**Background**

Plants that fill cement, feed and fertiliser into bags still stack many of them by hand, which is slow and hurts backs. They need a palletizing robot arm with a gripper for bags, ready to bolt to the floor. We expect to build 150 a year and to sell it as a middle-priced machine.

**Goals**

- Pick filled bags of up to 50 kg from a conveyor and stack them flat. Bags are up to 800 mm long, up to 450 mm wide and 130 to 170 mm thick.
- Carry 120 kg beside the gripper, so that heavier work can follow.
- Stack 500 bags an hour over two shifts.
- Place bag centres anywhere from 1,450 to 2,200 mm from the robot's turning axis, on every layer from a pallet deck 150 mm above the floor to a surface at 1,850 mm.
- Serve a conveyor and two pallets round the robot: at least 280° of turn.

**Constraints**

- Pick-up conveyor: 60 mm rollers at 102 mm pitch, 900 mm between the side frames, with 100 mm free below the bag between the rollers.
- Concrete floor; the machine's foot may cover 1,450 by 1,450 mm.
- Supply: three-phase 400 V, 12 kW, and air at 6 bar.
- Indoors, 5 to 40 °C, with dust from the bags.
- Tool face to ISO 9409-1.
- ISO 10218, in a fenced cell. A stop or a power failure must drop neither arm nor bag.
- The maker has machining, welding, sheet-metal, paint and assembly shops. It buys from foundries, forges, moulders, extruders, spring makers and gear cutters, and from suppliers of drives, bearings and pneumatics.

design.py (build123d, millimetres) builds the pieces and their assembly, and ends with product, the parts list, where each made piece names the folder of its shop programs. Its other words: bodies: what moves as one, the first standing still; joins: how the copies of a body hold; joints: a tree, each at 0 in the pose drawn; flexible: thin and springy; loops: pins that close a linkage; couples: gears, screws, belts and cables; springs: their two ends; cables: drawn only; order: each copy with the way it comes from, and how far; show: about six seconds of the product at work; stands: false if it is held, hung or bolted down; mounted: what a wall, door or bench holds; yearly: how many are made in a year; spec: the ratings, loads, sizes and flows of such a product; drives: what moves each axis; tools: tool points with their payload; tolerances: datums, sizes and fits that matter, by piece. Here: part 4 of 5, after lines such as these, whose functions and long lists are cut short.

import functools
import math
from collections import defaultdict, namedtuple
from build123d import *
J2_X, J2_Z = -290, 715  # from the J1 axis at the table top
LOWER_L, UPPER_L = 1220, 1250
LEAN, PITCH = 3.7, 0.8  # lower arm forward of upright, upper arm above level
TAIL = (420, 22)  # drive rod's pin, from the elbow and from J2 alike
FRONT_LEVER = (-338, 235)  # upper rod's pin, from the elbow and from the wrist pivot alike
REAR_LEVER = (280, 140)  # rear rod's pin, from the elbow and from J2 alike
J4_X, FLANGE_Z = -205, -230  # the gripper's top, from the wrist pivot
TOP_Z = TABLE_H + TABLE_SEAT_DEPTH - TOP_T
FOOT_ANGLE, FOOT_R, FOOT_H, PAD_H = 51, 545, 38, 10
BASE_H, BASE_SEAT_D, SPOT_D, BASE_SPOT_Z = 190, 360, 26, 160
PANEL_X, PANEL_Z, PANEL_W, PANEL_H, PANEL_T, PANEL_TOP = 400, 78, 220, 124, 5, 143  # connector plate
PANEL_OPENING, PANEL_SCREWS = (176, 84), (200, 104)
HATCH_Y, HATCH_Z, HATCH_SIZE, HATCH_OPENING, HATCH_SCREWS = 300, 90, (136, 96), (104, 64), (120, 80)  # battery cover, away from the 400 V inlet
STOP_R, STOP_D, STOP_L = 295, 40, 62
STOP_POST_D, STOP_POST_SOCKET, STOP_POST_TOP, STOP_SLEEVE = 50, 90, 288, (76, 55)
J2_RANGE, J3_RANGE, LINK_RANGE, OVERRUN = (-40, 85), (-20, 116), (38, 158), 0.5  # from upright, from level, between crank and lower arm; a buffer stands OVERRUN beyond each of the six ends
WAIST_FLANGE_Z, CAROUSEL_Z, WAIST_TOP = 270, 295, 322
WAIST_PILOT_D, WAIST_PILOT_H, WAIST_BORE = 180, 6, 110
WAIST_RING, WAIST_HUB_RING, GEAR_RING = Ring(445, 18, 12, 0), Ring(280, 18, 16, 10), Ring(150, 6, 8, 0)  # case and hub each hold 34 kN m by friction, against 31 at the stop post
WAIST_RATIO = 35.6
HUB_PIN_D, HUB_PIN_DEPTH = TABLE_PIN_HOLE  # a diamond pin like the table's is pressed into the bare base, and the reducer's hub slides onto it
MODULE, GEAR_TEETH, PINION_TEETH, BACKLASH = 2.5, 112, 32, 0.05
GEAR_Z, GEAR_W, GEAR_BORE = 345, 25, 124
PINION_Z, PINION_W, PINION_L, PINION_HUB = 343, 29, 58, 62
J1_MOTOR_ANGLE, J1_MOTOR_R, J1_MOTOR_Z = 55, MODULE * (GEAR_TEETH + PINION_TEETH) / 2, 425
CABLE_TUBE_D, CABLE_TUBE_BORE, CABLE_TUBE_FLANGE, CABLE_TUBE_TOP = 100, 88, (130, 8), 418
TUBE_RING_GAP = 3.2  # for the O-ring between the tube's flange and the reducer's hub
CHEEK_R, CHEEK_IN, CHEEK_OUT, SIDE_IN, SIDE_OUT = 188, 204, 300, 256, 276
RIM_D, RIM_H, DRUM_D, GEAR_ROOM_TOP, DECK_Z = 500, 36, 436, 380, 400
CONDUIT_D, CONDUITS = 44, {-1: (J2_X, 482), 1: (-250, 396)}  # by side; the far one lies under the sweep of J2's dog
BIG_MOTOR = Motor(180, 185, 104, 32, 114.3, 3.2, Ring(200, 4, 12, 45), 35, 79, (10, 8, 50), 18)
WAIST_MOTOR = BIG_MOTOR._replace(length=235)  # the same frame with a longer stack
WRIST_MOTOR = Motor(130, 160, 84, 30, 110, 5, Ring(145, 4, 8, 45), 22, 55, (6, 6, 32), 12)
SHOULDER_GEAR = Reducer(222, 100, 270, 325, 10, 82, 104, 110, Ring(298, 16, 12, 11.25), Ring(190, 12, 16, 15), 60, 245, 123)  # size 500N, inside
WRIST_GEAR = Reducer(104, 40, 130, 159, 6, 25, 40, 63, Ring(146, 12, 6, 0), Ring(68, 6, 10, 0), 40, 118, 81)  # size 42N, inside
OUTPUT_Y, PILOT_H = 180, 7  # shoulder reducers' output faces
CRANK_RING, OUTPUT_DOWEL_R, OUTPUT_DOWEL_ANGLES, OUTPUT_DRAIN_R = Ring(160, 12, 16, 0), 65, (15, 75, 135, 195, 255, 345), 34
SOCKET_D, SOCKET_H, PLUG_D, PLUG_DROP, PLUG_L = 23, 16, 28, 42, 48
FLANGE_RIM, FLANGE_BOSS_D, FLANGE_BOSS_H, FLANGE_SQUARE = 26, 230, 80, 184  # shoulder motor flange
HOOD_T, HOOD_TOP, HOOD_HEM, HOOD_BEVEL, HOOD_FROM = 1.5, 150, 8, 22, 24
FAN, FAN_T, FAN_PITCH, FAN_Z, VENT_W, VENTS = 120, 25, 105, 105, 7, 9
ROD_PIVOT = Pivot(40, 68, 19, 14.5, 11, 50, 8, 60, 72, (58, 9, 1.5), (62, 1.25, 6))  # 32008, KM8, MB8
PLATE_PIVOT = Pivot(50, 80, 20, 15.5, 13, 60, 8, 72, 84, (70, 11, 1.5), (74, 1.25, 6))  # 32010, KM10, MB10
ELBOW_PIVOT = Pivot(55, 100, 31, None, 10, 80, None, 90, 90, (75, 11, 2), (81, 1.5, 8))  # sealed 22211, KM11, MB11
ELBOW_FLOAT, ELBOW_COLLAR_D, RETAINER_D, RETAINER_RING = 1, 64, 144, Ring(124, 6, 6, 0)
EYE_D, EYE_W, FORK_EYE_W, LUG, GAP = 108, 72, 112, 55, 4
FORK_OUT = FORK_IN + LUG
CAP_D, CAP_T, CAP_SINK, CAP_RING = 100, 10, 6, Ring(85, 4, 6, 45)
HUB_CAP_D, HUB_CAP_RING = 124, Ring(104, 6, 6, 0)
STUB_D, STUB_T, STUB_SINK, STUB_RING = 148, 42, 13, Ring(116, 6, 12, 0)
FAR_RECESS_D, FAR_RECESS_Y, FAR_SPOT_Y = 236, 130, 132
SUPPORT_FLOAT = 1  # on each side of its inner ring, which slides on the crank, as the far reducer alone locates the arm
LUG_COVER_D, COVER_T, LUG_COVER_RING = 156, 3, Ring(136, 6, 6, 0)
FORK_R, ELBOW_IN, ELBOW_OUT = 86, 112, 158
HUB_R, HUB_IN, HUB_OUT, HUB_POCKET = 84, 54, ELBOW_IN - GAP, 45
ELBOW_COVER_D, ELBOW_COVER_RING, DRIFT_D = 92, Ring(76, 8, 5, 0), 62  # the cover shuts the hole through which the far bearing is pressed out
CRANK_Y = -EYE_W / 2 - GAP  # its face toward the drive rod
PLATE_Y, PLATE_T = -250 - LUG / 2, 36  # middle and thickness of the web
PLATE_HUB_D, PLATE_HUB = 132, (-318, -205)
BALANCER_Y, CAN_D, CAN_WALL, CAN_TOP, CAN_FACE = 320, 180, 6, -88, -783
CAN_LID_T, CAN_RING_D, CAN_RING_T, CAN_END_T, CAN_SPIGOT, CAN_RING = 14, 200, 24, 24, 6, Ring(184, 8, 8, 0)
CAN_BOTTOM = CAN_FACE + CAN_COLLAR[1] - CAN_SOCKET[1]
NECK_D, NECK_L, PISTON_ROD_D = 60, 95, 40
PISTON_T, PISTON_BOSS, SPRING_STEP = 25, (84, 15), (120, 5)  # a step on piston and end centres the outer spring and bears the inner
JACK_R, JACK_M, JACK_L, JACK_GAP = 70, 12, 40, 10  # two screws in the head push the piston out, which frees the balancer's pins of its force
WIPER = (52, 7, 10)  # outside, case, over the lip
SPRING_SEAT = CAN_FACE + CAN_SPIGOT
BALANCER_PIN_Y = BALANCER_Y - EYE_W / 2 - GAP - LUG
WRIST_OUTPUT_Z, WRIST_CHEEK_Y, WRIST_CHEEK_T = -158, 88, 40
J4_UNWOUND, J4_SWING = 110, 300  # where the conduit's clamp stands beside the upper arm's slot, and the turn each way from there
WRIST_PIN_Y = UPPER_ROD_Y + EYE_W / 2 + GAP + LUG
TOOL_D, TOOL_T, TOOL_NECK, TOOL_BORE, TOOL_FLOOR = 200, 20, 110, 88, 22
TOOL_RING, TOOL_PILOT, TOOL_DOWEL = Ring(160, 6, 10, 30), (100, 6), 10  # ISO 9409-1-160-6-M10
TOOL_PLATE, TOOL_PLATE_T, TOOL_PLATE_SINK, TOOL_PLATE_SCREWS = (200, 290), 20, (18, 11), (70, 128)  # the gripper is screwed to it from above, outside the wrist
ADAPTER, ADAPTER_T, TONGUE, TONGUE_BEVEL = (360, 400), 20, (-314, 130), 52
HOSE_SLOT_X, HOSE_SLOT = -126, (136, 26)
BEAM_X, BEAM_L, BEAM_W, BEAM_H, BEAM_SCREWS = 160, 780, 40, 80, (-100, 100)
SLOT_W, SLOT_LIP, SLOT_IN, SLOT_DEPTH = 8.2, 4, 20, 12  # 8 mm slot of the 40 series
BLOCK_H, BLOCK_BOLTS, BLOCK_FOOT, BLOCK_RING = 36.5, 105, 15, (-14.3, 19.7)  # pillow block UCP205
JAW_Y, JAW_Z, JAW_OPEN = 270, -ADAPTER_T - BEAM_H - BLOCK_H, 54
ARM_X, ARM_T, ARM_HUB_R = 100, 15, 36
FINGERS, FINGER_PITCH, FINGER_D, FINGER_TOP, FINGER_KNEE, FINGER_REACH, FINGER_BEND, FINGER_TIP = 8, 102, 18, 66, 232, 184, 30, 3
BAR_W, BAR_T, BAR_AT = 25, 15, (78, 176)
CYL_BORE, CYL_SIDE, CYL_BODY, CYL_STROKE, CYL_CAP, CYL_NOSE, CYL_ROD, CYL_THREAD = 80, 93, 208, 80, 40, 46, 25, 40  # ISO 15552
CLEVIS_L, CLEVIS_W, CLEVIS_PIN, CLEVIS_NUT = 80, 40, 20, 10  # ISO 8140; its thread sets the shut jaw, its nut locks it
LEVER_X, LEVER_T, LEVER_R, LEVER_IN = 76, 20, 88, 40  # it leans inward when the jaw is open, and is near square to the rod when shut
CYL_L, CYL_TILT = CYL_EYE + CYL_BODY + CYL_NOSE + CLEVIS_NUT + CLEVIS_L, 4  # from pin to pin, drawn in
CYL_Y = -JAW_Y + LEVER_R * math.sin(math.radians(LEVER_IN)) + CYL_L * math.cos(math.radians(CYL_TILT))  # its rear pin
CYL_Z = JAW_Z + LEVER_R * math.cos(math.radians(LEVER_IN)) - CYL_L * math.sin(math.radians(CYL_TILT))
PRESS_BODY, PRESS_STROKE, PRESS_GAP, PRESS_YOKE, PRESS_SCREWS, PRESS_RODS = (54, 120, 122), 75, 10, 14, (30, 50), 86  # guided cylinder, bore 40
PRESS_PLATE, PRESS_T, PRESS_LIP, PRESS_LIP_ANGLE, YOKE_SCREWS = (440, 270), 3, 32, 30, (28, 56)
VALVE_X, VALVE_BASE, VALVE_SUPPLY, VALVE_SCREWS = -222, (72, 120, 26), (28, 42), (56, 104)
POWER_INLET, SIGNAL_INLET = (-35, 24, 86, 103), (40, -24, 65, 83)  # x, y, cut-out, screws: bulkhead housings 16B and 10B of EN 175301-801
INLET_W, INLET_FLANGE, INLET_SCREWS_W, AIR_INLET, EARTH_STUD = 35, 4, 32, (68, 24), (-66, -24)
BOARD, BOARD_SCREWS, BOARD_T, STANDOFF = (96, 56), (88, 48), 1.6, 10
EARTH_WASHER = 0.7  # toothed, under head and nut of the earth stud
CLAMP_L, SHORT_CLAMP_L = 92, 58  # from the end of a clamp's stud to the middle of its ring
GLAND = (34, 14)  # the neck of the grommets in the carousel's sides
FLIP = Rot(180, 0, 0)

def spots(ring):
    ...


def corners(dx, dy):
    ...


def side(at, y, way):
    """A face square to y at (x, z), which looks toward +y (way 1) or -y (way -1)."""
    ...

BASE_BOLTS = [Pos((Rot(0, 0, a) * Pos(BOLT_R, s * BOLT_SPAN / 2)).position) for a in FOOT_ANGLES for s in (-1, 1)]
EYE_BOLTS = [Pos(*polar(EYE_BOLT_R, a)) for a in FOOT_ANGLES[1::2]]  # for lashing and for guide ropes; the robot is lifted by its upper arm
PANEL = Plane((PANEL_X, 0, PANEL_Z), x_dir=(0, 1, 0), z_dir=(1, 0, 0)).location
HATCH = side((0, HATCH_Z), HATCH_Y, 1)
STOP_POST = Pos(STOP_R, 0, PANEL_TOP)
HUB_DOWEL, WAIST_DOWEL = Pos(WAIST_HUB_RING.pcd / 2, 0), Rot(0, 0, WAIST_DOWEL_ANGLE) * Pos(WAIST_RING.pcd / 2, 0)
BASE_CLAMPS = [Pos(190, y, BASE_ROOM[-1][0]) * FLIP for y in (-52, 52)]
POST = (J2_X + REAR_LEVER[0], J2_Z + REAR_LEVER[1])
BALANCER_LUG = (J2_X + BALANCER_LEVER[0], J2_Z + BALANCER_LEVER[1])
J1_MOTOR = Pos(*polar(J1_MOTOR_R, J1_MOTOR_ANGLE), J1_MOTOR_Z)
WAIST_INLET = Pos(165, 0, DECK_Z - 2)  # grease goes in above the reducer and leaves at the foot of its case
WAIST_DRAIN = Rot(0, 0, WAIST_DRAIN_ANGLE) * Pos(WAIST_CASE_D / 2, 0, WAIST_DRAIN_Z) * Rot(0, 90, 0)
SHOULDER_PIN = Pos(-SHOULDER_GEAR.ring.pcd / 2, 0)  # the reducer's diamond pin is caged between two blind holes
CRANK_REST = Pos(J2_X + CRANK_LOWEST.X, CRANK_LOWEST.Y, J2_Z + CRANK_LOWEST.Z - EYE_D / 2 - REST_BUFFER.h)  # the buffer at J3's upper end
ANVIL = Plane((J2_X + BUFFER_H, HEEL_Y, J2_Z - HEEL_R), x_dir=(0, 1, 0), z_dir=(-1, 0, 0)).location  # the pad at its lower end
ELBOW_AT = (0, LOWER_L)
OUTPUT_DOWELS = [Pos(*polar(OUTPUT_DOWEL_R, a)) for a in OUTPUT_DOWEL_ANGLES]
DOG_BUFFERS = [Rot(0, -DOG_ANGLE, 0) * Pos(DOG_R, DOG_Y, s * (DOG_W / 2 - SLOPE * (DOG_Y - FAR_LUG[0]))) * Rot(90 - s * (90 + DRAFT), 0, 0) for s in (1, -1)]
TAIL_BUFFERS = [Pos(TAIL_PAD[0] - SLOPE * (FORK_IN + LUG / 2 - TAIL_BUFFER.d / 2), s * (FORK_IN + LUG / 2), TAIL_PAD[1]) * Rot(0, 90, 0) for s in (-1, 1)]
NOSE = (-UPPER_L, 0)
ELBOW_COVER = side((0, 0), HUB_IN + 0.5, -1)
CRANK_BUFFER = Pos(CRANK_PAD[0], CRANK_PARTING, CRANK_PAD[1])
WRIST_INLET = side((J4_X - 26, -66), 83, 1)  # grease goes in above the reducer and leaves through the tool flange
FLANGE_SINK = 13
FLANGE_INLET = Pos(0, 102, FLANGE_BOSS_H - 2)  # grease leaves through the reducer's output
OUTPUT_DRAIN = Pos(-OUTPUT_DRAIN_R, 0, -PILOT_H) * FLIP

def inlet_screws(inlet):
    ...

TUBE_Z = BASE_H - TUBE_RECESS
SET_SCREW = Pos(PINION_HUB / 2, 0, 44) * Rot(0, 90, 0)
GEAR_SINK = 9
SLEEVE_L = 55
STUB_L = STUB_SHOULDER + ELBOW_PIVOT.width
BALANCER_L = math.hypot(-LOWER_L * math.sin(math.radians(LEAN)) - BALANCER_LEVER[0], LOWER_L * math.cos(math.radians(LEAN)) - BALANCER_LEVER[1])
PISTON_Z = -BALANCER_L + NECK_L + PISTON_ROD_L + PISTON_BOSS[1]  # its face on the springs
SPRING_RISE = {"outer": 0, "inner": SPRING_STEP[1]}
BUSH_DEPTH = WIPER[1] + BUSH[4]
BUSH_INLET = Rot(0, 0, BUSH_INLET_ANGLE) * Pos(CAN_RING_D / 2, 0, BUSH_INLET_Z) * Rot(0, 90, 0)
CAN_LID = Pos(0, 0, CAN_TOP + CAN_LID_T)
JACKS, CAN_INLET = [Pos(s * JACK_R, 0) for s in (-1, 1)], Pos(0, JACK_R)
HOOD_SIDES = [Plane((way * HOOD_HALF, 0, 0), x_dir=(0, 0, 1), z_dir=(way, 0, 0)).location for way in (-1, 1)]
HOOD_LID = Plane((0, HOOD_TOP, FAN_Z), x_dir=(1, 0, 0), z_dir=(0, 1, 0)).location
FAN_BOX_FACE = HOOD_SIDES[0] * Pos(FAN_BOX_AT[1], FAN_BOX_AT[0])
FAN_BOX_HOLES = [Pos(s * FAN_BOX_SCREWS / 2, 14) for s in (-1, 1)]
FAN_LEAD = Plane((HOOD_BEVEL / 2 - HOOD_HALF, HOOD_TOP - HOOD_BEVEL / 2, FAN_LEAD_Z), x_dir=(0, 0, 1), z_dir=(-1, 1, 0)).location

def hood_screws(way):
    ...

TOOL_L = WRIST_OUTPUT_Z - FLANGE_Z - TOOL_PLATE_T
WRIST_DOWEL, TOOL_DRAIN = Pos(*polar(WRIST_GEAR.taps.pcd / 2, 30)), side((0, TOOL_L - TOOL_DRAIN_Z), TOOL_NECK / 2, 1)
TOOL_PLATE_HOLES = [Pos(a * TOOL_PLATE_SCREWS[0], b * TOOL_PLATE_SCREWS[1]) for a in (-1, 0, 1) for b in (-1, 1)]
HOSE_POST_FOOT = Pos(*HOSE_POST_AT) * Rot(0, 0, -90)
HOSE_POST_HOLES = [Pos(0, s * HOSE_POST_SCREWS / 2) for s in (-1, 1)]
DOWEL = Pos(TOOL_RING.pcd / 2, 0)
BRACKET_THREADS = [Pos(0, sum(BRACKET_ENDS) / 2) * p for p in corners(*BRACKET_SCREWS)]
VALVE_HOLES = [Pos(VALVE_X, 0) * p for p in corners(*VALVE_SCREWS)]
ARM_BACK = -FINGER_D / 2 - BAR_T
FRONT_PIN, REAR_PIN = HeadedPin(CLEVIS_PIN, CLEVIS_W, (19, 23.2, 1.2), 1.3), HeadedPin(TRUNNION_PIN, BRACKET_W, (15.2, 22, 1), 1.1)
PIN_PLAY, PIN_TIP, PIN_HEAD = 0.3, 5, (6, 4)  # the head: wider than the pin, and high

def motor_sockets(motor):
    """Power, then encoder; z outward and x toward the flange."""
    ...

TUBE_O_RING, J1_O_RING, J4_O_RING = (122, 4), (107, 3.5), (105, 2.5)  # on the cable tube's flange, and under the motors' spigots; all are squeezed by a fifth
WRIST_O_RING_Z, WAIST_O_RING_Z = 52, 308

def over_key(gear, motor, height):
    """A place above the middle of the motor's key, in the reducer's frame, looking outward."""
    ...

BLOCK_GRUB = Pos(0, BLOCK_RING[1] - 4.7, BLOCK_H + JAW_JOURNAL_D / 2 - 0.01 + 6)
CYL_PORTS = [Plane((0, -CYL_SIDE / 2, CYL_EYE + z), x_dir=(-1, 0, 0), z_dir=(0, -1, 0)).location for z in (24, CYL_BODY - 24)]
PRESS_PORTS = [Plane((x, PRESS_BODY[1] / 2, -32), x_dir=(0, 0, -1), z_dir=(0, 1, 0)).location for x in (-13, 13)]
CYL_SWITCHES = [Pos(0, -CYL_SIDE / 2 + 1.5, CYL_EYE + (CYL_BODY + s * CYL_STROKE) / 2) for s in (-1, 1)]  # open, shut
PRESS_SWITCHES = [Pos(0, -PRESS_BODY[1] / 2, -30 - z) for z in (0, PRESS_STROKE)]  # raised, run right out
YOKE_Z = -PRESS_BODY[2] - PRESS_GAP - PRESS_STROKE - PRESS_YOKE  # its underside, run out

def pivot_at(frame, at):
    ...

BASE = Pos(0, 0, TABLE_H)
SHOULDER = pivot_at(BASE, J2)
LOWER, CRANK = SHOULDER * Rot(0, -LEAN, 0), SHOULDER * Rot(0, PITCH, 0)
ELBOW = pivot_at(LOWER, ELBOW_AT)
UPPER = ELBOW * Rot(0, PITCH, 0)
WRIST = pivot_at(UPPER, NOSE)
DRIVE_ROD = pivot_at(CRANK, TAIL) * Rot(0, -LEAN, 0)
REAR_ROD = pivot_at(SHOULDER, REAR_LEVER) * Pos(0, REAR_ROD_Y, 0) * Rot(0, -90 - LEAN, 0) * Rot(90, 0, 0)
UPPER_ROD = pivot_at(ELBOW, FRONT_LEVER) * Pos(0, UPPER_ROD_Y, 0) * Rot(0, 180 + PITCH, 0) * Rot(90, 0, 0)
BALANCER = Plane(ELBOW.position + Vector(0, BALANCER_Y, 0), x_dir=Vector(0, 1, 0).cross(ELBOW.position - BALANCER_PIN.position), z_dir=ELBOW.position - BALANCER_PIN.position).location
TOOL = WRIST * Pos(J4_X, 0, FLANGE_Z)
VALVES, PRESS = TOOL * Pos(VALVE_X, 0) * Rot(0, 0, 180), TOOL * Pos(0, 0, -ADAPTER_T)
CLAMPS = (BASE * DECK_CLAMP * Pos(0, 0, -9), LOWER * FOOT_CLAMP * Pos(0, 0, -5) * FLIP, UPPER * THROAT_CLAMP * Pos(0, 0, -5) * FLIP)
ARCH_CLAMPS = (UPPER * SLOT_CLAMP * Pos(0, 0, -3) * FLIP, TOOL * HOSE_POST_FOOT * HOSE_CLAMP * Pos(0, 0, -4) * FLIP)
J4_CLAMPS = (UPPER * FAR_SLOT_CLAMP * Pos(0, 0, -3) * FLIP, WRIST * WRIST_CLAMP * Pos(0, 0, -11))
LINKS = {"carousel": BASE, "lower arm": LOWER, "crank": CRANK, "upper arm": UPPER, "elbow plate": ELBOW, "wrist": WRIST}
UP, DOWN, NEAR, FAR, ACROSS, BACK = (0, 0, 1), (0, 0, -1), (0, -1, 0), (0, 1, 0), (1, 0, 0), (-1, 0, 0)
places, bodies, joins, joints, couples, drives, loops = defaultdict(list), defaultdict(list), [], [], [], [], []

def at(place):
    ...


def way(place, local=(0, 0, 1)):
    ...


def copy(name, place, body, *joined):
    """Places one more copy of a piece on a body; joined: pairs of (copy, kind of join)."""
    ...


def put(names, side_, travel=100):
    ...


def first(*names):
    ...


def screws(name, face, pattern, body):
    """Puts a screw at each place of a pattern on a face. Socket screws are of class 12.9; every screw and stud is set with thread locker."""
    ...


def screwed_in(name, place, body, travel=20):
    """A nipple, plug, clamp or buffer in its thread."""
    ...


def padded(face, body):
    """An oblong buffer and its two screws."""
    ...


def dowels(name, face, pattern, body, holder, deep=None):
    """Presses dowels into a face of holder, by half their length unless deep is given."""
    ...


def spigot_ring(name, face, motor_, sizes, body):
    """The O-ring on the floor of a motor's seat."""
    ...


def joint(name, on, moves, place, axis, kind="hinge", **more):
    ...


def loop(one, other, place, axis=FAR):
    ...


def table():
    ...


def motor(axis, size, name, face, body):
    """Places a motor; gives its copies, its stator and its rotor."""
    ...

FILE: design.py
def motor_on(axis, size, name, face, body, extra, plugs=0, travel=120):
    """Builds a motor aside with its key and its gear (the steps that extra gives), mounts it and plugs it."""
    parts, stator, rotor = motor(axis, size, name, face, body)
    key_ = copy("Wrist motor key" if size is WRIST_MOTOR else "Axis motor key", face, f"{axis} rotor", (rotor, "press"))
    steps = [{"group": f"{axis} motor", "steps": [first(*parts), put(key_, way(face, (1, 0, 0)), 12), *extra()]}, put(f"@{axis} motor", way(face), travel)]
    steps.append(screws({12: "Screw M12x35", 8: "Screw M8x25"}[size.ring.m], face * Pos(0, 0, size.flange), spots(size.ring), body))
    sockets = [face * socket * Rot(0, 0, plugs) for socket in motor_sockets(size)]
    plug_ends[axis] = [socket * Pos(PLUG_L, 0, PLUG_DROP) for socket in sockets]
    return steps + [put([copy("Motor plug", socket, body) for socket in sockets], way(sockets[0]), 30)], stator, rotor


plug_ends = {}


def reducer(axis, name, frame, body, driven):
    """Places a reducer with its output face at the frame's origin; gives case, output and input."""
    return [copy(f"{name} {part}", frame, on) for part, on in (("case", body), ("output", driven), ("input", f"{axis} rotor"))]


def input_gear(axis, shaft, origin, gear, size):
    """The reducer's input gear slides on the motor's key, and a set screw holds it; it goes in and out with the motor."""
    return lambda: [put(shaft, way(origin, DOWN), size.shaft_l), screws("Set screw M6x6", origin * over_key(gear, size, 6), [Pos()], f"{axis} rotor")]


def waist():
    carousel, face = copy("Carousel", BASE, "carousel"), BASE * Pos(0, 0, CAROUSEL_Z) * FLIP
    case, hub, sleeve = (copy(f"Waist reducer {part}", BASE, body) for part, body in (("case", "carousel"), ("hub", "ground"), ("input", "J1 input")))
    turn = Rot(0, 0, 360 / GEAR_TEETH * GEAR_PHASE)
    places["Waist reducer input"][0] = BASE * turn
    gear_face = BASE * turn * Pos(0, 0, GEAR_Z)
    gear = copy("Centre gear", gear_face, "J1 input")
    unit = [first(case, hub, sleeve), put(gear, UP, 30), screws("Screw M8x30", gear_face * Pos(0, 0, GEAR_W - GEAR_SINK), spots(GEAR_RING), "J1 input"),
            {"put": [copy("Waist O-ring", BASE * Pos(0, 0, WAIST_O_RING_Z), "carousel")], "in_place": "opened"}, put(copy("Hub O-ring", BASE * Pos(0, 0, BASE_H + 1.2), "ground"), DOWN, 10),
            dowels("Diamond pin 10x24", BASE * Pos(0, 0, CAROUSEL_Z), [WAIST_DOWEL], "carousel", case), screwed_in("Grease plug", BASE * WAIST_DRAIN, "carousel")]
    stop, base = face * Pos(-STOP_R, 0), copy("Base", BASE, "ground")
    tube = copy("Cable tube", BASE * Pos(0, 0, TUBE_Z), "ground", (base, "press"))
    post = copy("Stop post", BASE * STOP_POST * Pos(0, 0, -STOP_POST_SOCKET), "ground", (base, "press"))
    foot = [first(base), dowels("Diamond pin", BASE * Pos(0, 0, BASE_H), [HUB_DOWEL], "ground", base, HUB_PIN_DEPTH),
            put(tube, UP, 30), put(copy("Tube O-ring", BASE * Pos(0, 0, BASE_H - WAIST_PILOT_H - TUBE_RING_GAP / 2), "ground"), UP, 260),
            put(post, UP, 100), put(copy("Stop sleeve", BASE * Pos(STOP_R, 0, STOP_POST_TOP - STOP_SLEEVE[1]), "ground", (post, "press")), UP, 60),
            put([copy(name, BASE * p * Pos(0, 0, -10), "ground") for name, p in zip(("Power clamp", "Harness clamp"), BASE_CLAMPS)], DOWN, 180)]
    foot += [put(copy("Tube liner", BASE * mouth, "ground", (tube, "press")), way(mouth), 30) for mouth in (Pos(0, 0, TUBE_Z) * FLIP, Pos(0, 0, CABLE_TUBE_TOP))]
    steps = [first(carousel), put(copy("Tube seal", BASE * Pos(0, 0, DECK_Z - 3), "carousel", (carousel, "press")), UP, 20), {"group": "J1 reducer", "steps": unit}, put("@J1 reducer", DOWN, 200),
             screws("Screw M12x45", face * Pos(0, 0, CAROUSEL_Z - WAIST_FLANGE_Z), spots(WAIST_RING), "carousel"),
             put(copy("Stop pin", stop, "carousel", (carousel, "press")), DOWN, 80),
             {"group": "base", "steps": foot}, put("@base", DOWN, 260), screws("Screw M16x55", BASE * Pos(0, 0, BASE_SPOT_Z) * FLIP, spots(WAIST_HUB_RING), "ground")]
    steps += [put(copy("Conduit grommet", BASE * side(CONDUITS[s], s * SIDE_OUT, s) * Rot(0, 0, 90 - 90 * s), "carousel", (carousel, "press")), (0, s, 0), 30) for s in (-1, 1)]
    steps += [put(copy("Harness clamp", CLAMPS[0], "carousel"), UP, 20), screwed_in("Grease nipple", BASE * WAIST_INLET, "carousel"), screwed_in("Crank buffer", BASE * CRANK_REST, "carousel"), *padded(BASE * ANVIL, "carousel")]
    steps.append(put([copy("Eye bolt", BASE * p * Pos(0, 0, FOOT_H - 2) * Rot(0, 0, turn), "ground") for p, turn in zip(EYE_BOLTS, (-FOOT_ANGLE, FOOT_ANGLE))], UP, 35))
    joint("J1", "ground", "carousel", BASE, UP, range=[-165, 165])
    joint("J1 input", "carousel", "J1 input", BASE, UP)
    couples.append({"follows": "J1 input", "drive": "J1", "ratio": -WAIST_RATIO, "between": [sleeve, hub], "unit": True})
    steps = [{"group": "waist", "steps": steps}, put("@waist", UP, 100)]
    top, under = BASE * Pos(0, 0, FOOT_H - 2), Pos(0, 0, TOP_Z) * FLIP
    steps += [put([copy("Washer M20", top * p, "ground") for p in BASE_BOLTS], UP, 200), screws("Bolt M20x90", top * Pos(0, 0, 3), BASE_BOLTS, "ground")]
    steps += [put([copy(name, under * p * Pos(0, 0, z), "ground") for p in BASE_BOLTS], DOWN, 40) for name, z in (("Washer M20", 0), ("Nut M20", 3))]

    def with_pinion():
        place = motor_face * Pos(0, 0, PINION_Z - J1_MOTOR_Z)
        pinion = copy("Pinion", place, "J1 rotor")
        couples.append({"follows": "J1 rotor", "drive": "J1 input", "ratio": -GEAR_TEETH / PINION_TEETH, "between": [pinion, gear]})
        grub = place * Pos(BIG_MOTOR.shaft / 2 + 0.4 * BIG_MOTOR.key[1] + 10 - PINION_HUB / 2, 0) * SET_SCREW
        return [put(pinion, DOWN, 70), screws("Set screw M8x10", grub, [Pos()], "J1 rotor")]

    motor_face = BASE * J1_MOTOR * Rot(0, 0, 90)
    more, stator, rotor = motor_on("J1", WAIST_MOTOR, "Waist motor", motor_face, "carousel", with_pinion, plugs=-40)
    # With 120 kg in the gripper J1 swings 1900 kg m2 at a radius of 2300 and 3030 at full reach: 6600 N m in a ramp of 0.65 s,
    # and 8600 in the 0.8 s that the controller allows there. At top speed that asks 83 N m of the 90 that the motor gives; its drive cuts off at 88, which spares the gears.
    # A swing each 3 s at 2300, out loaded and back empty, heats the motor as 3710 N m would, three quarters of its rating.
    # It wears the reducer as 5770 N m at 10.8 rpm would (the 10/3-power mean while it turns): L10 is 34,000 h of production.
    drives.append({"joint": "J1", "by": [stator, rotor], "rated": 5070, "peak": 9300, "speed": 130, "brake": True})
    return steps + [spigot_ring("J1 motor O-ring", motor_face, BIG_MOTOR, J1_O_RING, "carousel")] + more


# The pinion has a tooth on +y; the centre gear is turned so that the two mesh.
GEAR_PHASE = ((J1_MOTOR_ANGLE * GEAR_TEETH + (J1_MOTOR_ANGLE + 90) * PINION_TEETH) / 360 + 0.5) % 1


def shoulder_drive(axis, y_way, link, ring_, bolt, bolt_y):
    """One side of the shoulder: reducer, flange, motor and hood. Both links' screws are driven from the near side, through the cheek's bore; the faces are laid in sealant."""
    gear, upright, frame = SHOULDER_GEAR, Rot(0, 0, 90 + 90 * y_way), LINKS[link]
    origin, turned = SHOULDER * side((0, 0), y_way * OUTPUT_Y, y_way) * upright, frame * side((0, 0), y_way * OUTPUT_Y, y_way)
    case, output, shaft = reducer(axis, "Shoulder reducer", origin, "carousel", link)
    places["Shoulder reducer output"][-1] = turned
    unit = [first(case, output), dowels("Dowel 16x40", turned, [p * FLIP for p in OUTPUT_DOWELS], link, output), screwed_in("Grease plug", turned * OUTPUT_DRAIN, link),
            dowels("Diamond pin 10x24", SHOULDER * side((0, 0), y_way * (OUTPUT_Y + gear.seat_z), -y_way), [SHOULDER_PIN], "carousel", case)]
    steps = [{"group": f"{axis} reducer", "steps": unit}, put(f"@{axis} reducer", way(origin), 260), screws(bolt, frame * side((0, 0), bolt_y, -1), spots(ring_), link)]
    back = origin * Pos(0, 0, gear.back_z)
    flange = copy("Motor flange", back, "carousel")
    face = origin * Pos(0, 0, gear.motor_z)
    steps += [put(copy("Shoulder O-ring", origin * Pos(0, 0, gear.top - 1.2), "carousel"), way(origin), 150), put(flange, way(origin), 160),
              screws("Screw M12x55", back * Pos(0, 0, FLANGE_RIM - FLANGE_SINK), spots(gear.ring), "carousel"),
              put(copy("Seal 60x80", face * Pos(0, 0, -22), "carousel", (flange, "press")), way(origin), 30),
              screwed_in("Grease nipple", back * FLANGE_INLET, "carousel", 70)]
    more, stator, rotor = motor_on(axis, BIG_MOTOR, "Axis motor", face, "carousel", input_gear(axis, shaft, origin, gear, BIG_MOTOR), travel=gear.motor_z)
    couples.append({"follows": f"{axis} rotor", "drive": axis, "ratio": -gear.ratio * y_way, "between": [shaft, output], "unit": True})
    # With 120 kg in the gripper J2 holds 6660 N m, of which the balancer leaves 3270, and J3 holds 3240; ramps of 0.6 s add 3000 and 2100.
    # The rated torque holds to 98 degrees a second. Top speed is for the short time of a move: J3 then asks 56 N m of the 65 that the motor gives, and holds with 31.
    drives.append({"joint": axis, "by": [stator, rotor], "rated": 3650, "peak": 9100, "speed": 130, "brake": True})
    lid, box = face * HOOD_LID, face * FAN_BOX_FACE
    shell = copy("Motor hood", face, "carousel")
    hood = [first(shell), put(copy("Fan grommet", face * FAN_LEAD, "carousel", (shell, "press")), way(face * FAN_LEAD), 10),
            put(copy("Fan box", box, "carousel"), way(box), 20), screws("Button screw M4x10", box * Pos(0, 0, -HOOD_T) * Rot(0, 180, 0), FAN_BOX_HOLES, "carousel"),
            put(copy("Fan", lid * Pos(0, 0, -HOOD_T), "carousel"), DOWN, 150), screws("Button screw M4x10", lid, corners(FAN_PITCH, FAN_PITCH), "carousel")]
    fan_leads.append((face, box))
    more += [{"group": f"{axis} hood", "steps": hood}, put(f"@{axis} hood", UP, 120)]
    return steps, more + [screws("Button screw M5x10", face * flank, hood_screws(s), "carousel") for s, flank in zip((-1, 1), HOOD_SIDES)]


fan_leads = []


def shoulder():
    arm, crank = copy("Lower arm", LOWER, "lower arm"), copy("Crank", CRANK, "crank")
    support, cover = SHOULDER * side((0, 0), SUPPORT_FLOAT - OUTPUT_Y, 1), LOWER * side((0, 0), FAR_RECESS_Y, -1)
    rings = [copy("Support bearing outer ring", support, "lower arm", (arm, "press")), copy("Support bearing inner ring", support, "crank")]
    far, far_motor = shoulder_drive("J2", 1, "lower arm", SHOULDER_GEAR.taps, "Screw M16x70", FAR_SPOT_Y)
    near, near_motor = shoulder_drive("J3", -1, "crank", CRANK_RING, "Screw M16x130", 4 - OUTPUT_Y - SHOULDER_GEAR.top)
    # Each range is whole only with the other axis following: the controller keeps crank and lower arm within LINK_RANGE, so J3 needs the arm 64 forward to reach its lower end.
    joint("J2", "carousel", "lower arm", SHOULDER, NEAR, range=[end - LEAN for end in J2_RANGE], after={"J3": 18})
    joint("J3", "carousel", "crank", SHOULDER, NEAR, range=[end + PITCH for end in J3_RANGE], after={"J2": 44})
    clamp = {"put": [copy("Harness clamp", CLAMPS[1], "lower arm")], "path": [[0, -50, 0], way(LOWER, (300, 0, 0))]}
    buffers = [step for seat_ in DOG_BUFFERS for step in padded(LOWER * seat_, "lower arm")] + [screwed_in("Tail buffer", LOWER * seat_, "lower arm") for seat_ in TAIL_BUFFERS]
    return [{"group": "lower arm", "steps": [first(arm), clamp, *buffers]}, put("@lower arm", (-0.8, 0, 0.6), 600), *far,
            put(copy("Lug cover", cover, "lower arm"), NEAR, 450), screws("Button screw M6x12", cover * Pos(0, 0, COVER_T), spots(LUG_COVER_RING), "lower arm"), put(rings, NEAR, 160),
            {"group": "crank", "steps": [first(crank), *padded(CRANK * CRANK_BUFFER, "crank")]}, {"put": ["@crank"], "path": [[0, 84, 0], [600, 0, 0]]}, *near, *far_motor, *near_motor]


# ---- Pivots
BEARINGS = {ROD_PIVOT: ("Rod bearing", "Seal 50x68"), PLATE_PIVOT: ("Plate bearing", "Seal 60x80")}


def bearing(face, pivot, eye, eye_body, shaft_body, sealed):
    """Presses a tapered bearing's cup into a face; its cone goes in with it where a seal follows. Gives the steps and the cone."""
    name, seal = BEARINGS[pivot]
    back = face * Pos(0, 0, -pivot.inset - pivot.width)
    cup, cone = copy(f"{name} cup", back, eye_body, (eye, "press")), copy(f"{name} cone", back, shaft_body)
    steps = [put([cup, cone] if sealed else cup, way(face), 50)]
    if sealed:
        steps.append(put(copy(seal, face * Pos(0, 0, -1 - pivot.seal), eye_body, (eye, "press")), way(face), 20))
    return steps, cone


def bearing_pair(inner, outer, eye, eye_body, shaft_body, pivot=ROD_PIVOT, capped=True):
    """Both bearings of an eye, back to back; the outer face takes a cap or a second seal. Gives the steps, the inner cone and the outer one.
    Under a cap the outer cone stays out until the pin is home, so that the press's sleeve reaches the inner cone through the outer cup."""
    (one, cone), (other, outer_cone) = bearing(inner, pivot, eye, eye_body, shaft_body, True), bearing(outer, pivot, eye, eye_body, shaft_body, not capped)
    return one + other, cone, outer_cone


def pin(face, body, cone, name="Rod pin"):
    shaft = copy(name, face, body, (cone, "press"))
    return [put(shaft, way(face), 135 if name == "Rod pin" else 235), screws("Screw M6x16", face * Pos(0, 0, CAP_T - CAP_SINK), spots(CAP_RING), body)]


def locked(face, pivot, body):
    """A tab washer, turned to its shaft's slot, and the lock nut on it."""
    place = Plane(face.position, x_dir=Plane(LINKS[body]).x_dir, z_dir=Plane(face).z_dir).location
    return [put(copy(f"Tab washer {pivot.bore}", place, body), way(face), 25), put(copy(f"Lock nut M{pivot.bore}", place * Pos(0, 0, pivot.washer[1]), body), way(face), 25)]


def closed(face, shaft_body, cap_body, pivot=ROD_PIVOT, depth=None):
    """The lock nut that sets the bearings' preload, and the cap over it."""
    name, ring_ = ("Hub cap", HUB_CAP_RING) if pivot is PLATE_PIVOT else ("Eye cap", CAP_RING)
    return [*locked(face * Pos(0, 0, -(depth or pivot.inset)), pivot, shaft_body), put(copy(name, face, cap_body), way(face), 15),
            screws("Screw M6x16", face * Pos(0, 0, CAP_T - CAP_SINK), spots(ring_), cap_body)]


def eye_closed(face, cone, shaft_body, cap_body, pivot=ROD_PIVOT):
    """Slides the outer cone onto an overhung pin, and closes the eye."""
    return [put(cone, way(face), 50), *closed(face, shaft_body, cap_body, pivot)]


def forked(frame, at_, body, cone):
    """Pin, sleeve, nut and cap of a fork."""
    near, far = frame * side(at_, -FORK_OUT, -1), frame * side(at_, FORK_OUT, 1)
    depth = FORK_OUT - FORK_EYE_W / 2 + ROD_PIVOT.inset - SLEEVE_L
    return pin(near, body, cone, "Fork pin") + [put(copy("Fork sleeve", far * Pos(0, 0, -depth - SLEEVE_L), body), FAR, 80)] + closed(far, body, body, depth=depth)


def eye_faces(frame):
    """Of a rod's eye: the face toward its pin's lug, and the one that takes the cap."""
    return frame * Pos(0, 0, -EYE_W / 2) * FLIP, frame * Pos(0, 0, EYE_W / 2)

def levelling_rod(name, frame, length, body, ends):
    """Welds a rod and presses its bearings in; ends: for each eye, the way its cap looks and its pin's body."""
    tube = copy(name, frame, body)
    frames = [frame * Pos(x, 0) * (FLIP if (way(frame)[1] > 0) != (y_way > 0) else Pos()) for x, (y_way, _) in zip((0, length), ends)]
    eyes = [copy("Rod eye", f, body, (tube, "weld")) for f in frames]
    pairs = [bearing_pair(*eye_faces(f), eye, body, pin_body) for f, eye, (_, pin_body) in zip(frames, eyes, ends)]
    steps = [first(tube), put(eyes[0], way(frame, (-1, 0, 0)), 40), put(eyes[1], way(frame, (1, 0, 0)), 40), *pairs[0][0], *pairs[1][0]]
    caps = [step for f, (_, _, outer), (_, pin_body) in zip(frames, pairs, ends) for step in eye_closed(eye_faces(f)[1], outer, pin_body, body)]
    return {"group": body, "steps": steps}, [cone for _, cone, _ in pairs], caps


def elbow_bearing(face, upper):
    """Presses a spherical bearing into the upper arm's hub, and screws its retainer on."""
    back = face * Pos(0, 0, -ELBOW_PIVOT.inset - ELBOW_PIVOT.width)
    rings = [copy("Elbow bearing outer ring", back, "upper arm", (upper, "press")), copy("Elbow bearing inner ring", back, "lower arm")]
    return [put(rings, way(face), 50), put(copy("Bearing retainer", face * Pos(0, 0, -CAP_T), "upper arm"), way(face), 20), screws("Screw M6x16", face * Pos(0, 0, -CAP_SINK), spots(RETAINER_RING), "upper arm")]


def arm():
    upper = copy("Upper arm", UPPER, "upper arm")
    near, far = (elbow_bearing(UPPER * side((0, 0), s * HUB_OUT, s), upper) for s in (-1, 1))
    nose, nose_cone, _ = bearing_pair(*(UPPER * side(NOSE, s * FORK_EYE_W / 2, s) for s in (-1, 1)), upper, "upper arm", "wrist", capped=False)
    clamp = put(copy("Harness clamp", CLAMPS[2], "upper arm"), way(CLAMPS[2]), 220)
    slot_clamp = {"put": [copy("Conduit clamp", ARCH_CLAMPS[0], "upper arm")], "path": [way(UPPER, move) for move in ((0, 0, -16), (-50, 30, -8), (0, 0, 130))]}
    lead_clamp = {"put": [copy("Lead clamp", J4_CLAMPS[0], "upper arm")], "path": [way(UPPER, move) for move in ((0, 0, -16), (-100, -34, -16), (0, 0, 130))]}
    cover = [put(copy("Elbow cover", UPPER * ELBOW_COVER, "upper arm"), DOWN, 150), screws("Button screw M5x10", UPPER * ELBOW_COVER * Pos(0, 0, COVER_T), spots(ELBOW_COVER_RING), "upper arm")]
    steps = [{"group": "upper arm", "steps": [first(upper), *cover, *near, *far, *nose, lead_clamp, slot_clamp, clamp]}, put("@upper arm", UP, 300)]
    for name, s in (("Plate stub", -1), ("Balancer stub", 1)):
        face = LOWER * side(ELBOW_AT, s * ELBOW_OUT, s)
        steps += [put(copy(name, face, "lower arm"), way(face), 120), screws("Screw M12x50", face * Pos(0, 0, STUB_T - STUB_SINK), spots(STUB_RING), "lower arm")]
    for step in locked(LOWER * side(ELBOW_AT, STUB_L - ELBOW_OUT, 1), ELBOW_PIVOT, "lower arm"):  # through the upper arm's throat
        steps.append({"put": step["put"], "path": [[0, 50, 0], [-80, 0, -65], [-220, 0, 0]]})
    joint("elbow", "lower arm", "upper arm", ELBOW, NEAR)

    rod = copy("Drive rod", DRIVE_ROD, "drive rod")
    low_faces = [DRIVE_ROD * side((0, 0), s * EYE_W / 2, s) for s in (-1, 1)]
    low, low_cone, low_outer = bearing_pair(*low_faces, rod, "drive rod", "crank")
    high, high_cone, _ = bearing_pair(*(DRIVE_ROD * side(ELBOW_AT, s * FORK_EYE_W / 2, s) for s in (-1, 1)), rod, "drive rod", "upper arm", capped=False)
    steps += [{"group": "drive rod", "steps": [first(rod), *low, *high]}, put("@drive rod", (1, 0, 0), 200), *forked(UPPER, TAIL, "upper arm", high_cone),
              *pin(CRANK * side(TAIL, CRANK_Y - LUG, -1), "crank", low_cone), *eye_closed(low_faces[1], low_outer, "crank", "drive rod")]
    joint("crank pin", "crank", "drive rod", DRIVE_ROD, NEAR)
    loop("drive rod", "upper arm", pivot_at(UPPER, TAIL))

    plate, hub = copy("Elbow plate", ELBOW, "elbow plate"), [ELBOW * side((0, 0), y, s) for y, s in zip(PLATE_HUB[::-1], (1, -1))]
    pair, cone, outer = bearing_pair(*hub, plate, "elbow plate", "lower arm", PLATE_PIVOT)
    joins.append([cone, "Plate stub-1", "press"])
    steps += [{"group": "elbow plate", "steps": [first(plate), *pair]}, put("@elbow plate", NEAR, 140), *eye_closed(hub[1], outer, "lower arm", "elbow plate", PLATE_PIVOT)]
    joint("plate", "lower arm", "elbow plate", ELBOW, NEAR)

    group, cones, caps = levelling_rod("Rear rod", REAR_ROD, LOWER_L, "rear rod", ((-1, "carousel"), (-1, "elbow plate")))
    steps += [*pin(BASE * side(POST, PLATE_Y + LUG / 2, 1), "carousel", cones[0]), *pin(ELBOW * side(REAR_LEVER, PLATE_Y + LUG / 2, 1), "elbow plate", cones[1]), group, put("@rear rod", NEAR, 80), *caps]
    joint("post pin", "carousel", "rear rod", REAR_ROD, NEAR)
    loop("rear rod", "elbow plate", REAR_ROD * Pos(LOWER_L, 0))

    steps += [{"group": "wrist", "steps": wrist()}, put("@wrist", (-1, 0, 0), 200), *forked(WRIST, (0, 0), "wrist", nose_cone)]
    joint("wrist pivot", "upper arm", "wrist", WRIST, NEAR)
    group, cones, caps = levelling_rod("Upper rod", UPPER_ROD, UPPER_L, "upper rod", ((1, "elbow plate"), (-1, "wrist")))
    steps += [group, put("@upper rod", UP, 200), *pin(ELBOW * side(FRONT_LEVER, PLATE_Y - LUG / 2, -1), "elbow plate", cones[0]), *pin(WRIST * side(FRONT_LEVER, WRIST_PIN_Y, 1), "wrist", cones[1]), *caps]
    joint("plate pin", "elbow plate", "upper rod", UPPER_ROD, NEAR)
    loop("upper rod", "wrist", UPPER_ROD * Pos(UPPER_L, 0))
    return steps


def wrist():
    gear, origin = WRIST_GEAR, WRIST * Pos(J4_X, 0, WRIST_OUTPUT_Z) * Rot(0, 0, 180)
    casting, flange = copy("Wrist", WRIST, "wrist"), TOOL * Pos(0, 0, TOOL_PLATE_T)
    case, output, shaft = reducer("J4", "Wrist reducer", origin, "wrist", "gripper")
    unit = [first(case, output), {"put": [copy("Wrist O-ring", origin * Pos(0, 0, WRIST_O_RING_Z), "wrist")], "in_place": "opened"}]
    steps = [first(casting), {"group": "J4 reducer", "steps": unit}, put("@J4 reducer", DOWN, 100), screws("Screw M6x25", origin * Pos(0, 0, gear.seat_z) * FLIP, spots(gear.ring), "wrist"),
             dowels("Dowel", flange * Pos(0, 0, TOOL_L), [WRIST_DOWEL * FLIP], "gripper", output), put(copy("Tool flange", flange, "gripper"), DOWN, 30),
             screws("Screw M10x35", origin * Pos(0, 0, -TOOL_FLOOR) * FLIP, spots(gear.taps), "gripper"), screwed_in("Grease plug", flange * TOOL_DRAIN, "gripper")]
    more, stator, rotor = motor_on("J4", WRIST_MOTOR, "Wrist motor", origin * Pos(0, 0, gear.motor_z), "wrist", input_gear("J4", shaft, origin, gear, WRIST_MOTOR))
    steps += [screwed_in("Grease nipple", WRIST * WRIST_INLET, "wrist", 30), screwed_in("Lead clamp", J4_CLAMPS[1], "wrist"),
              spigot_ring("J4 motor O-ring", origin * Pos(0, 0, gear.motor_z), WRIST_MOTOR, J4_O_RING, "wrist")]
    joint("J4", "wrist", "gripper", TOOL, UP, range=[J4_UNWOUND - J4_SWING, J4_UNWOUND + J4_SWING])
    couples.append({"follows": "J4 rotor", "drive": "J4", "ratio": gear.ratio, "between": [shaft, output], "unit": True})
    drives.append({"joint": "J4", "by": [stator, rotor], "rated": 410, "peak": 1030, "speed": 300, "brake": True})
    return steps + more


def balancer():
    """Gives the steps for its lower pin, which goes in before the arm, and for the unit itself."""
    up, down = way(BALANCER), way(BALANCER, (0, 0, -1))
    tube = copy("Balancer tube", BALANCER * Pos(0, 0, CAN_BOTTOM), "balancer")
    head, ring_ = copy("Balancer head", BALANCER, "balancer", (tube, "weld")), copy("Balancer ring", BALANCER * Pos(0, 0, CAN_FACE), "balancer", (tube, "weld"))
    frames = [BALANCER * side((0, z), 0, 1) for z in (0, -BALANCER_L)]
    low = BALANCER * Pos(0, 0, -BALANCER_L) * FLIP
    neck = copy("Eye neck", low, "balancer rod")
    eyes = [copy("Balancer eye", f, body, (on, "weld")) for f, body, on in zip(frames, ("balancer", "balancer rod"), (head, neck))]
    rod_end = BALANCER * Pos(0, 0, NECK_L - BALANCER_L)
    piston = [first(copy("Piston rod", rod_end, "balancer rod")), put(copy("Piston", BALANCER * Pos(0, 0, PISTON_Z), "balancer rod"), up, 30),
              screws("Screw M20x70", BALANCER * Pos(0, 0, PISTON_Z + PISTON_T), [Pos()], "balancer rod")]
    end_face = BALANCER * Pos(0, 0, CAN_FACE)
    end, outside = copy("Balancer end", end_face, "balancer"), end_face * Pos(0, 0, -CAN_END_T) * FLIP
    steps = [first(tube), put(head, up, 30), put(ring_, down, 30), put(eyes[0], up, 40), {"group": "piston", "steps": piston}, put("@piston", down, 720)]
    # The springs go in greased and 110 longer than they sit. The end is drawn home, and let off, by nuts on four long M8 studs in the ring;
    # the neck of the eye keeps end and springs caged on the rod. The jack screws then set the eyes to the pins, and are backed off after hanging.
    steps += [put(copy(f"{name.title()} spring", BALANCER * Pos(0, 0, SPRING_SEAT + rise), "balancer"), down, 780) for name, rise in SPRING_RISE.items()]
    guide = copy("Spring guide", BALANCER * Pos(0, 0, SPRING_SEAT + SPRING_STEP[1]), "balancer", (end, "press"))
    gland = [first(end), put(copy("Rod bush", outside * Pos(0, 0, -BUSH_DEPTH), "balancer", (end, "press")), down, 60), put(copy("Rod wiper", outside * Pos(0, 0, -WIPER[1]), "balancer", (end, "press")), down, 20),
             screwed_in("Grease nipple", end_face * BUSH_INLET, "balancer"), put(guide, up, 30)]
    steps += [screws("Set screw M12x40", BALANCER * Pos(0, 0, PISTON_Z + PISTON_T + JACK_GAP + JACK_L), JACKS, "balancer"), screwed_in("Grease nipple", BALANCER * CAN_LID * CAN_INLET, "balancer"),
              {"group": "balancer end", "steps": gland}, put("@balancer end", down, 420), screws("Screw M8x40", outside, spots(CAN_RING), "balancer"),
              screws("Stud M20x55", rod_end * Pos(0, 0, -25) * FLIP, [Pos()], "balancer rod"), {"group": "rod eye", "steps": [first(neck), put(eyes[1], down, 40)]}, put("@rod eye", down, 40)]
    (top, top_cone, top_outer), (bottom, cone, outer) = (bearing_pair(*eye_faces(f), eye, body, on) for f, eye, body, on in zip(frames, eyes, ("balancer", "balancer rod"), ("lower arm", "carousel")))
    joins.append([top_cone, "Balancer stub-1", "press"])
    joint("balancer pivot", "lower arm", "balancer", BALANCER, NEAR)
    joint("balancer stroke", "balancer", "balancer rod", BALANCER, down, "slide")
    loop("balancer rod", "carousel", frames[1])
    return pin(BASE * side(BALANCER_LUG, BALANCER_PIN_Y, -1), "carousel", cone), [
        {"group": "balancer", "steps": steps + top + bottom}, put("@balancer", FAR, 80),
        *eye_closed(eye_faces(frames[0])[1], top_outer, "lower arm", "balancer"), *eye_closed(eye_faces(frames[1])[1], outer, "carousel", "balancer rod")]


# ---- Connector plate
def panel():
    face = BASE * PANEL * Pos(0, 0, PANEL_T)
    inside, out = face * Pos(0, 0, -PANEL_T), way(face)
    back = [-v for v in out]
    steps = [first(copy("Connector plate", inside, "ground"))]
    for name, sizes in (("Power inlet", POWER_INLET), ("Signal inlet", SIGNAL_INLET)):
        steps += [put(copy(name, face * Pos(*sizes[:2]), "ground"), out, 30), screws("Screw M4x8", face * Pos(0, 0, INLET_FLANGE), inlet_screws(sizes), "ground")]
    steps += [put(copy("Air inlet", face * Pos(*AIR_INLET), "ground"), out, 30), put(copy("Air inlet nut", inside * Pos(*AIR_INLET) * FLIP, "ground"), back, 30),
              put(copy("Toothed washer", inside * Pos(*EARTH_STUD) * FLIP, "ground"), back, 10), screws("Screw M6x16", inside * Pos(*EARTH_STUD, -EARTH_WASHER) * FLIP, [Pos()], "ground"),
              put(copy("Toothed washer", face * Pos(*EARTH_STUD), "ground"), out, 20), put(copy("Earth nut", face * Pos(*EARTH_STUD, EARTH_WASHER), "ground"), out, 20)]
    return [{"group": "panel", "steps": steps}, put("@panel", out, 50), screws("Button screw M6x12", face, corners(*PANEL_SCREWS), "ground")]


def battery():
    cover = BASE * HATCH
    board = cover * Pos(0, 0, -STANDOFF) * FLIP
    steps = [first(copy("Battery cover", cover, "ground")), put([copy("Standoff", cover * p * FLIP, "ground") for p in corners(*BOARD_SCREWS)], NEAR, 12),
             put(copy("Battery board", board, "ground"), NEAR, 20), screws("Screw M3x8", board * Pos(0, 0, BOARD_T), corners(*BOARD_SCREWS), "ground")]
    return [{"group": "battery", "steps": steps}, put("@battery", FAR, 50), screws("Button screw M6x12", cover * Pos(0, 0, PANEL_T), corners(*HATCH_SCREWS), "ground")]


# ---- Gripper
def pinned(name, clip, size, place, body):
    """A pin along x through a fork, with its circlip."""
    head = place * Pos(size.grip / 2, 0, 0) * Rot(0, 90, 0)
    return [put(copy(name, head, body), way(head), size.grip + 6), {"put": [copy(clip, head * Pos(0, 0, 0.05 - size.grip - PIN_PLAY - size.groove), body)], "in_place": "opened"}]


def jaw(name, half, elbow_turns):
    """One jaw with its bearings and cylinder: the steps for its shaft, and those for its fingers and cylinder."""
    body, barrel, piston = (f"{name} {part}" for part in ("jaw", "cylinder", "piston"))
    axis = half * Pos(0, -JAW_Y, JAW_Z)
    frame, along, back = axis * Rot(-JAW_OPEN, 0, 0), way(half, (1, 0, 0)), way(half, (-1, 0, 0))
    flat = lambda x, thick=ARM_T: Plane((x - thick / 2, 0, 0), x_dir=(0, 1, 0), z_dir=(1, 0, 0)).location
    shaft = copy("Jaw shaft", frame * Rot(0, 90, 0), body)
    lever = copy("Jaw lever", axis * Rot(-LEVER_IN, 0, 0) * flat(LEVER_X, LEVER_T), body, (shaft, "weld"))
    arms = [copy("Swing arm", frame * flat(s * ARM_X), body, (shaft, "weld")) for s in (-1, 1)]
    steps, bolts = [first(shaft), put(lever, along, 130), put(arms[0], back, 100), put(arms[1], along, 100)], []
    for s in (-1, 1):
        foot = axis * Pos(s * BEAM_X, 0, BLOCK_H) * Rot(0, 0, -90 * s) * Rot(0, 180, 0)
        steps += [put([copy("Pillow block", foot, "gripper"), copy("Pillow block ring", foot, body)], along if s > 0 else back, 45), screws("Set screw M6x6", foot * BLOCK_GRUB, [Pos()], body)]
        pair = [Pos(x * BLOCK_BOLTS / 2, 0, BLOCK_FOOT) for x in (-1, 1)]
        bolts += [put([copy("Washer M8", foot * p, "gripper") for p in pair], DOWN, 10), screws("Screw M8x30", foot * Pos(0, 0, 4), pair, "gripper")]
    bar_faces = [frame * Plane((0, ARM_BACK, -z), x_dir=(1, 0, 0), z_dir=(0, 1, 0)).location for z in BAR_AT]
    bars = [copy("Finger bar", face, body) for face in bar_faces]
    fingers = [copy("Finger", frame * Pos((k - (FINGERS - 1) / 2) * FINGER_PITCH, 0), body, *((bar, "weld") for bar in bars)) for k in range(FINGERS)]
    comb = [first(bars[0]), put(fingers, way(bar_faces[0]), 30), put(bars[1], way(bar_faces[0], (0, 0, -1)), 30)]
    later = [{"group": f"{name} comb", "steps": comb}, put(f"@{name} comb", way(bar_faces[0]), 20)]
    later += [screws("Screw M8x25", face, [Pos(s * ARM_X, 0, BAR_T) for s in (-1, 1)], body) for face in bar_faces]

    rear = half * Pos(LEVER_X, CYL_Y, CYL_Z)
    cylinder = rear * Rot(90 - CYL_TILT, 0, 0)
    front = cylinder * Pos(0, 0, CYL_L)
    elbows = [cylinder * port * Rot(0, 0, turn) for port, turn in zip(CYL_PORTS, elbow_turns)]
    case, rod = copy("Jaw cylinder", cylinder, barrel), copy("Jaw cylinder rod", cylinder, piston)
    unit = [first(case, rod), put(copy("Clevis nut", front * Pos(0, 0, -CLEVIS_L - CLEVIS_NUT), piston), way(cylinder), 45), put(copy("Clevis", front, piston), way(cylinder), 45),
            put([copy("Jaw elbow", elbow, barrel) for elbow in elbows], way(elbows[0]), 12),
            put([copy("Cylinder switch", cylinder * p, barrel, (case, "clamp")) for p in CYL_SWITCHES], way(cylinder, (0, -1, 0)), 10), put(copy("Cylinder bracket", rear, "gripper"), UP, 40),
            *pinned("Trunnion pin", "Circlip", REAR_PIN, rear, "gripper")]
    later += [{"group": barrel, "steps": unit}, {"put": [f"@{barrel}"], "path": [[0, 0, -3], way(half, (0, 25, 0)), [0, 0, -300]]},
              screws("Screw M8x35", half * Pos(LEVER_X, CYL_Y), BRACKET_THREADS, "gripper")]
    later += pinned("Clevis pin", "Circlip 20", FRONT_PIN, front * Rot(0, 0, 180), piston)
    joint(body, "gripper", body, axis, along)
    joint(f"{name} trunnion", "gripper", barrel, rear, along)
    joint(f"{name} grip", barrel, piston, cylinder, way(cylinder), "slide", range=[0, CYL_STROKE])
    loop(piston, body, front, along)
    drives.append({"joint": f"{name} grip", "by": [case, rod], "rated": 2720, "peak": 3010, "speed": 300})  # opening and shutting, at 6 bar
    jaw_cylinders.append((barrel, cylinder, elbows))
    return [{"group": body, "steps": steps}, put(f"@{body}", DOWN, 60), *bolts], later


jaw_cylinders = []


def gripper():
    adapter = copy("Adapter plate", TOOL, "gripper")
    steps = [first(adapter), put(copy("Hose grommet", TOOL * Pos(HOSE_SLOT_X, 0), "gripper", (adapter, "press")), UP, 30)]
    for s in (-1, 1):
        middle = TOOL * Pos(s * BEAM_X, 0, -ADAPTER_T - BEAM_H / 2)
        nuts = [(y, Pos()) for y in BEAM_SCREWS] + [(a * JAW_Y + b * BLOCK_BOLTS / 2, Rot(0, 180, 0)) for a in (-1, 1) for b in (-1, 1)]
        nuts = [copy("Slot nut", middle * Pos(0, y) * turn * Pos(0, 0, BEAM_H / 2 - SLOT_LIP), "gripper") for y, turn in nuts]
        name = "front beam" if s < 0 else "rear beam"
        steps += [{"group": name, "steps": [first(copy("Beam", middle * Rot(90, 0, 0), "gripper")), *(put(nut_, FAR, BEAM_L) for nut_ in nuts)]}, put(f"@{name}", DOWN, 30),
                  screws("Screw M8x30", TOOL * Pos(s * BEAM_X, 0), [Pos(0, y) for y in BEAM_SCREWS], "gripper")]
    top = TOOL * Pos(0, 0, -ADAPTER_T)
    case, rods = copy("Press cylinder", top, "gripper"), copy("Press cylinder rods", top, "press plate")
    unit = [first(case, rods), put([copy("Cylinder switch", top * p, "gripper", (case, "clamp")) for p in PRESS_SWITCHES], NEAR, 10)]
    steps += [{"group": "press cylinder", "steps": unit}, put("@press cylinder", DOWN, 30), screws("Screw M8x30", TOOL * Pos(0, 0, -TOOL_PILOT[1]), corners(*PRESS_SCREWS), "gripper"),
              put(copy("Valve island", VALVES, "gripper"), UP, 30), screws("Screw M5x35", TOOL * Pos(0, 0, VALVE_BASE[2]), VALVE_HOLES, "gripper")]
    (near, near_later), (far, far_later) = jaw("near", TOOL, (0, -45)), jaw("far", TOOL * Rot(0, 0, 180), (-125, 125))
    post, yoke = TOOL * HOSE_POST_FOOT, top * Pos(0, 0, YOKE_Z)
    steps += [put(copy("Hose post", post, "gripper"), UP, 20), screws("Screw M8x35", post * Pos(0, 0, -ADAPTER_T) * FLIP, HOSE_POST_HOLES, "gripper"), screwed_in("Conduit clamp", ARCH_CLAMPS[1], "gripper"),
              *near, *far, put([copy("Elbow fitting", top * port, "gripper") for port in PRESS_PORTS], FAR, 12), *near_later, *far_later,
              put(copy("Press plate", yoke, "press plate"), DOWN, 20), screws("Button screw M6x12", yoke * Pos(0, 0, -PRESS_T) * FLIP, corners(*YOKE_SCREWS), "press plate")]
    joint("press", "gripper", "press plate", top, DOWN, "slide", range=[-PRESS_STROKE, 0])
    drives.append({"joint": "press", "by": [case, rods], "rated": 630, "peak": 750, "speed": 300})  # at 6 bar; for bags the regulator is set to 2
    flange = TOOL * Pos(0, 0, TOOL_PLATE_T)
    return [dowels("Dowel 10x40", flange, [DOWEL * FLIP], "gripper", "Tool flange-1", 12), put(copy("Centring ring", TOOL, "gripper"), DOWN, 20), put(copy("Tool plate", TOOL, "gripper"), DOWN, 40),
            screws("Screw M10x25", TOOL * Pos(0, 0, TOOL_PLATE_SINK[1]) * FLIP, spots(TOOL_RING), "gripper"),
            {"group": "gripper", "steps": steps}, put("@gripper", DOWN, 160), screws("Screw M10x35", flange, TOOL_PLATE_HOLES, "gripper")]


bodies["ground"] = []
FEET, order = table()
order += waist()
shoulder_steps = shoulder()
arm_steps = arm()
balancer_pin, balancer_steps = balancer()
order += balancer_pin + shoulder_steps + arm_steps + balancer_steps + panel() + battery() + gripper()


# ---- Harness
def point(body, frame, position, heading):
    return [body, at(frame * Pos(position)), way(frame, Vector(heading).normalized())]


def riser(inlet_y, inlet_z, lane, x, y):
    """From the connector plate past the stop post's pillar to a clamp, at lane in that bundle, and up the J1 tube at (x, y).
    It lies loose for 650 or more from this clamp to the next, so J1 twists it by 255 degrees a metre at most."""
    clamp, s = BASE * BASE_CLAMPS[inlet_y > 0] * Pos(0, 0, CLAMP_L - 10) * FLIP, math.copysign(1, inlet_y)
    return [point("ground", BASE, (PANEL_X - 20, inlet_y, PANEL_Z + inlet_z), BACK), point("ground", BASE, (STOP_R - 5, s * 69 + lane[0], PANEL_Z + inlet_z / 2 + lane[1]), BACK), point("ground", clamp, (0, *lane), BACK),
            point("ground", BASE, (x + 75, y + s * 12, 62 - 0.6 * x), (-1, -0.3 * s, 0)), point("ground", BASE, (x, y, TUBE_Z), UP), point("carousel", BASE, (x, y, CABLE_TUBE_TOP + 10), UP)]


def into(body, plug):
    return point(body, plug, (0, 0, 0), (-1, 0, 0))


def beside(sleeve, lane, across=FAR):
    """A line that lies at a place in a sleeve's section, without twist."""
    across, line = Vector(across), []
    for body, place, heading in sleeve:
        across = (across - Vector(heading) * across.dot(Vector(heading))).normalized()
        line.append(point(body, Plane(place, x_dir=across, z_dir=heading).location, (*lane, 0), UP))
    return line


def shoulder_sleeve(s):
    """Through the carousel's side toward a shoulder motor."""
    x, z = CONDUITS[s]
    rise = [((x, 368, 474), UP), ((x - 20, 425, 565), (-0.3, 1, 0.6))] if s > 0 else [((x, -430, 580), (0, -1, 0.6))]
    return [point("carousel", BASE, *p) for p in (*(((x, s * y, z), (0, s, 0)) for y in (SIDE_IN - 12, SIDE_OUT + GLAND[1])), *rise)]


def to_shoulder(axis, k, x, y):
    if axis == "J2":  # under the sweep of the dog
        over_deck = [((x - 70, y + 45, 476), (-1, 0.6, -0.4)), ((-165 + 12 * k, 100 + 12 * k, 428), (-1, 0.8, -0.5))]
    else:
        over_deck = [((x - 75, y - 35, 490), (-1, -0.6, -0.15)), ((J2_X + 14 + 14 * k, -170, 472), (-0.6, -1, 0))]
    s = 1 if axis == "J2" else -1
    return [*(point("carousel", BASE, *p) for p in over_deck), *beside(shoulder_sleeve(s), (-s * PAIR_LANES[k], 0), ACROSS), into("carousel", plug_ends[axis][k])]


def arm_sleeve():
    """From the carousel through the lower arm's window to the upper arm, gripped by three clamps; a wave in the lower arm pays out 100 for the elbow."""
    deck, foot, throat = (clamp * Pos(0, 0, CLAMP_L) for clamp in CLAMPS)
    return [point("carousel", deck, (12, 0, 0), BACK), point("carousel", deck, (-8, 0, 0), BACK), point("carousel", BASE, (J2_X + 50, 54, J2_Z - 120), (0, 0.1, 1)),
            point("lower arm", LOWER, (58, 58, 140), (-0.1, 0, 1)), point("lower arm", foot, (0, 0, 0), ACROSS), point("lower arm", LOWER, (0, -70, 560), UP), point("lower arm", LOWER, (-10, 50, 790), UP),
            point("lower arm", LOWER, (-78, -15, 985), (-0.6, -0.3, 1)), point("lower arm", LOWER, (-114, -35, 1100), UP),
            point("upper arm", UPPER, (-76, -22, -20), (0.2, 0.25, 1)), point("upper arm", throat, (0, 0, 0), BACK), point("upper arm", throat, (-30, 0, 0), BACK)]


def up_the_arm(lane):
    return [*beside(arm_sleeve(), lane), point("upper arm", UPPER, (-680, 14 + lane[0], 82 - lane[1]), BACK)]


def wrist_sleeve():
    """The J4 cables' loop from their clamp in the upper arm, out of the far slot, to their clamp on the wrist."""
    start, end = (clamp * Pos(0, 0, SHORT_CLAMP_L) for clamp in J4_CLAMPS)
    return [point("upper arm", start, (12, 0, 0), BACK), point("upper arm", start, (-85, 0, 0), BACK), point("upper arm", UPPER, (-1160, 205, -10), (-1, 0.1, -0.4)),
            point("wrist", end, (12, 0, 0), BACK), point("wrist", end, (-12, 0, 0), BACK)]


def to_wrist_motor(k):
    return [*beside(wrist_sleeve(), (J4_LANES[k], 0), UP), into("wrist", plug_ends["J4"][k])]


def arch():
    """The conduit from its clamp in the upper arm's slot to its clamp beside the valves.
    It stands by its own stiffness, and is 1420 long, of which J4 winds up 1350."""
    start, end = (clamp * Pos(0, 0, SHORT_CLAMP_L) for clamp in ARCH_CLAMPS)
    return [point("upper arm", start, (8, 0, 0), BACK), point("upper arm", start, (-45, 0, 0), BACK), point("upper arm", UPPER, (-1085, -250, -60), (-1, -1, -0.6)),
            point("wrist", WRIST, (-185, -430, -60), (-1, -0.2, 0.05)), point("wrist", WRIST, (-505, -370, -78), (-0.8, 1, 0)), point("wrist", WRIST, (-548, -165, -68), (0.5, 0.85, -0.15)),
            point("gripper", Pos(end.position), (0, 0, 8), DOWN), point("gripper", Pos(end.position), (0, 0, -8), DOWN)]
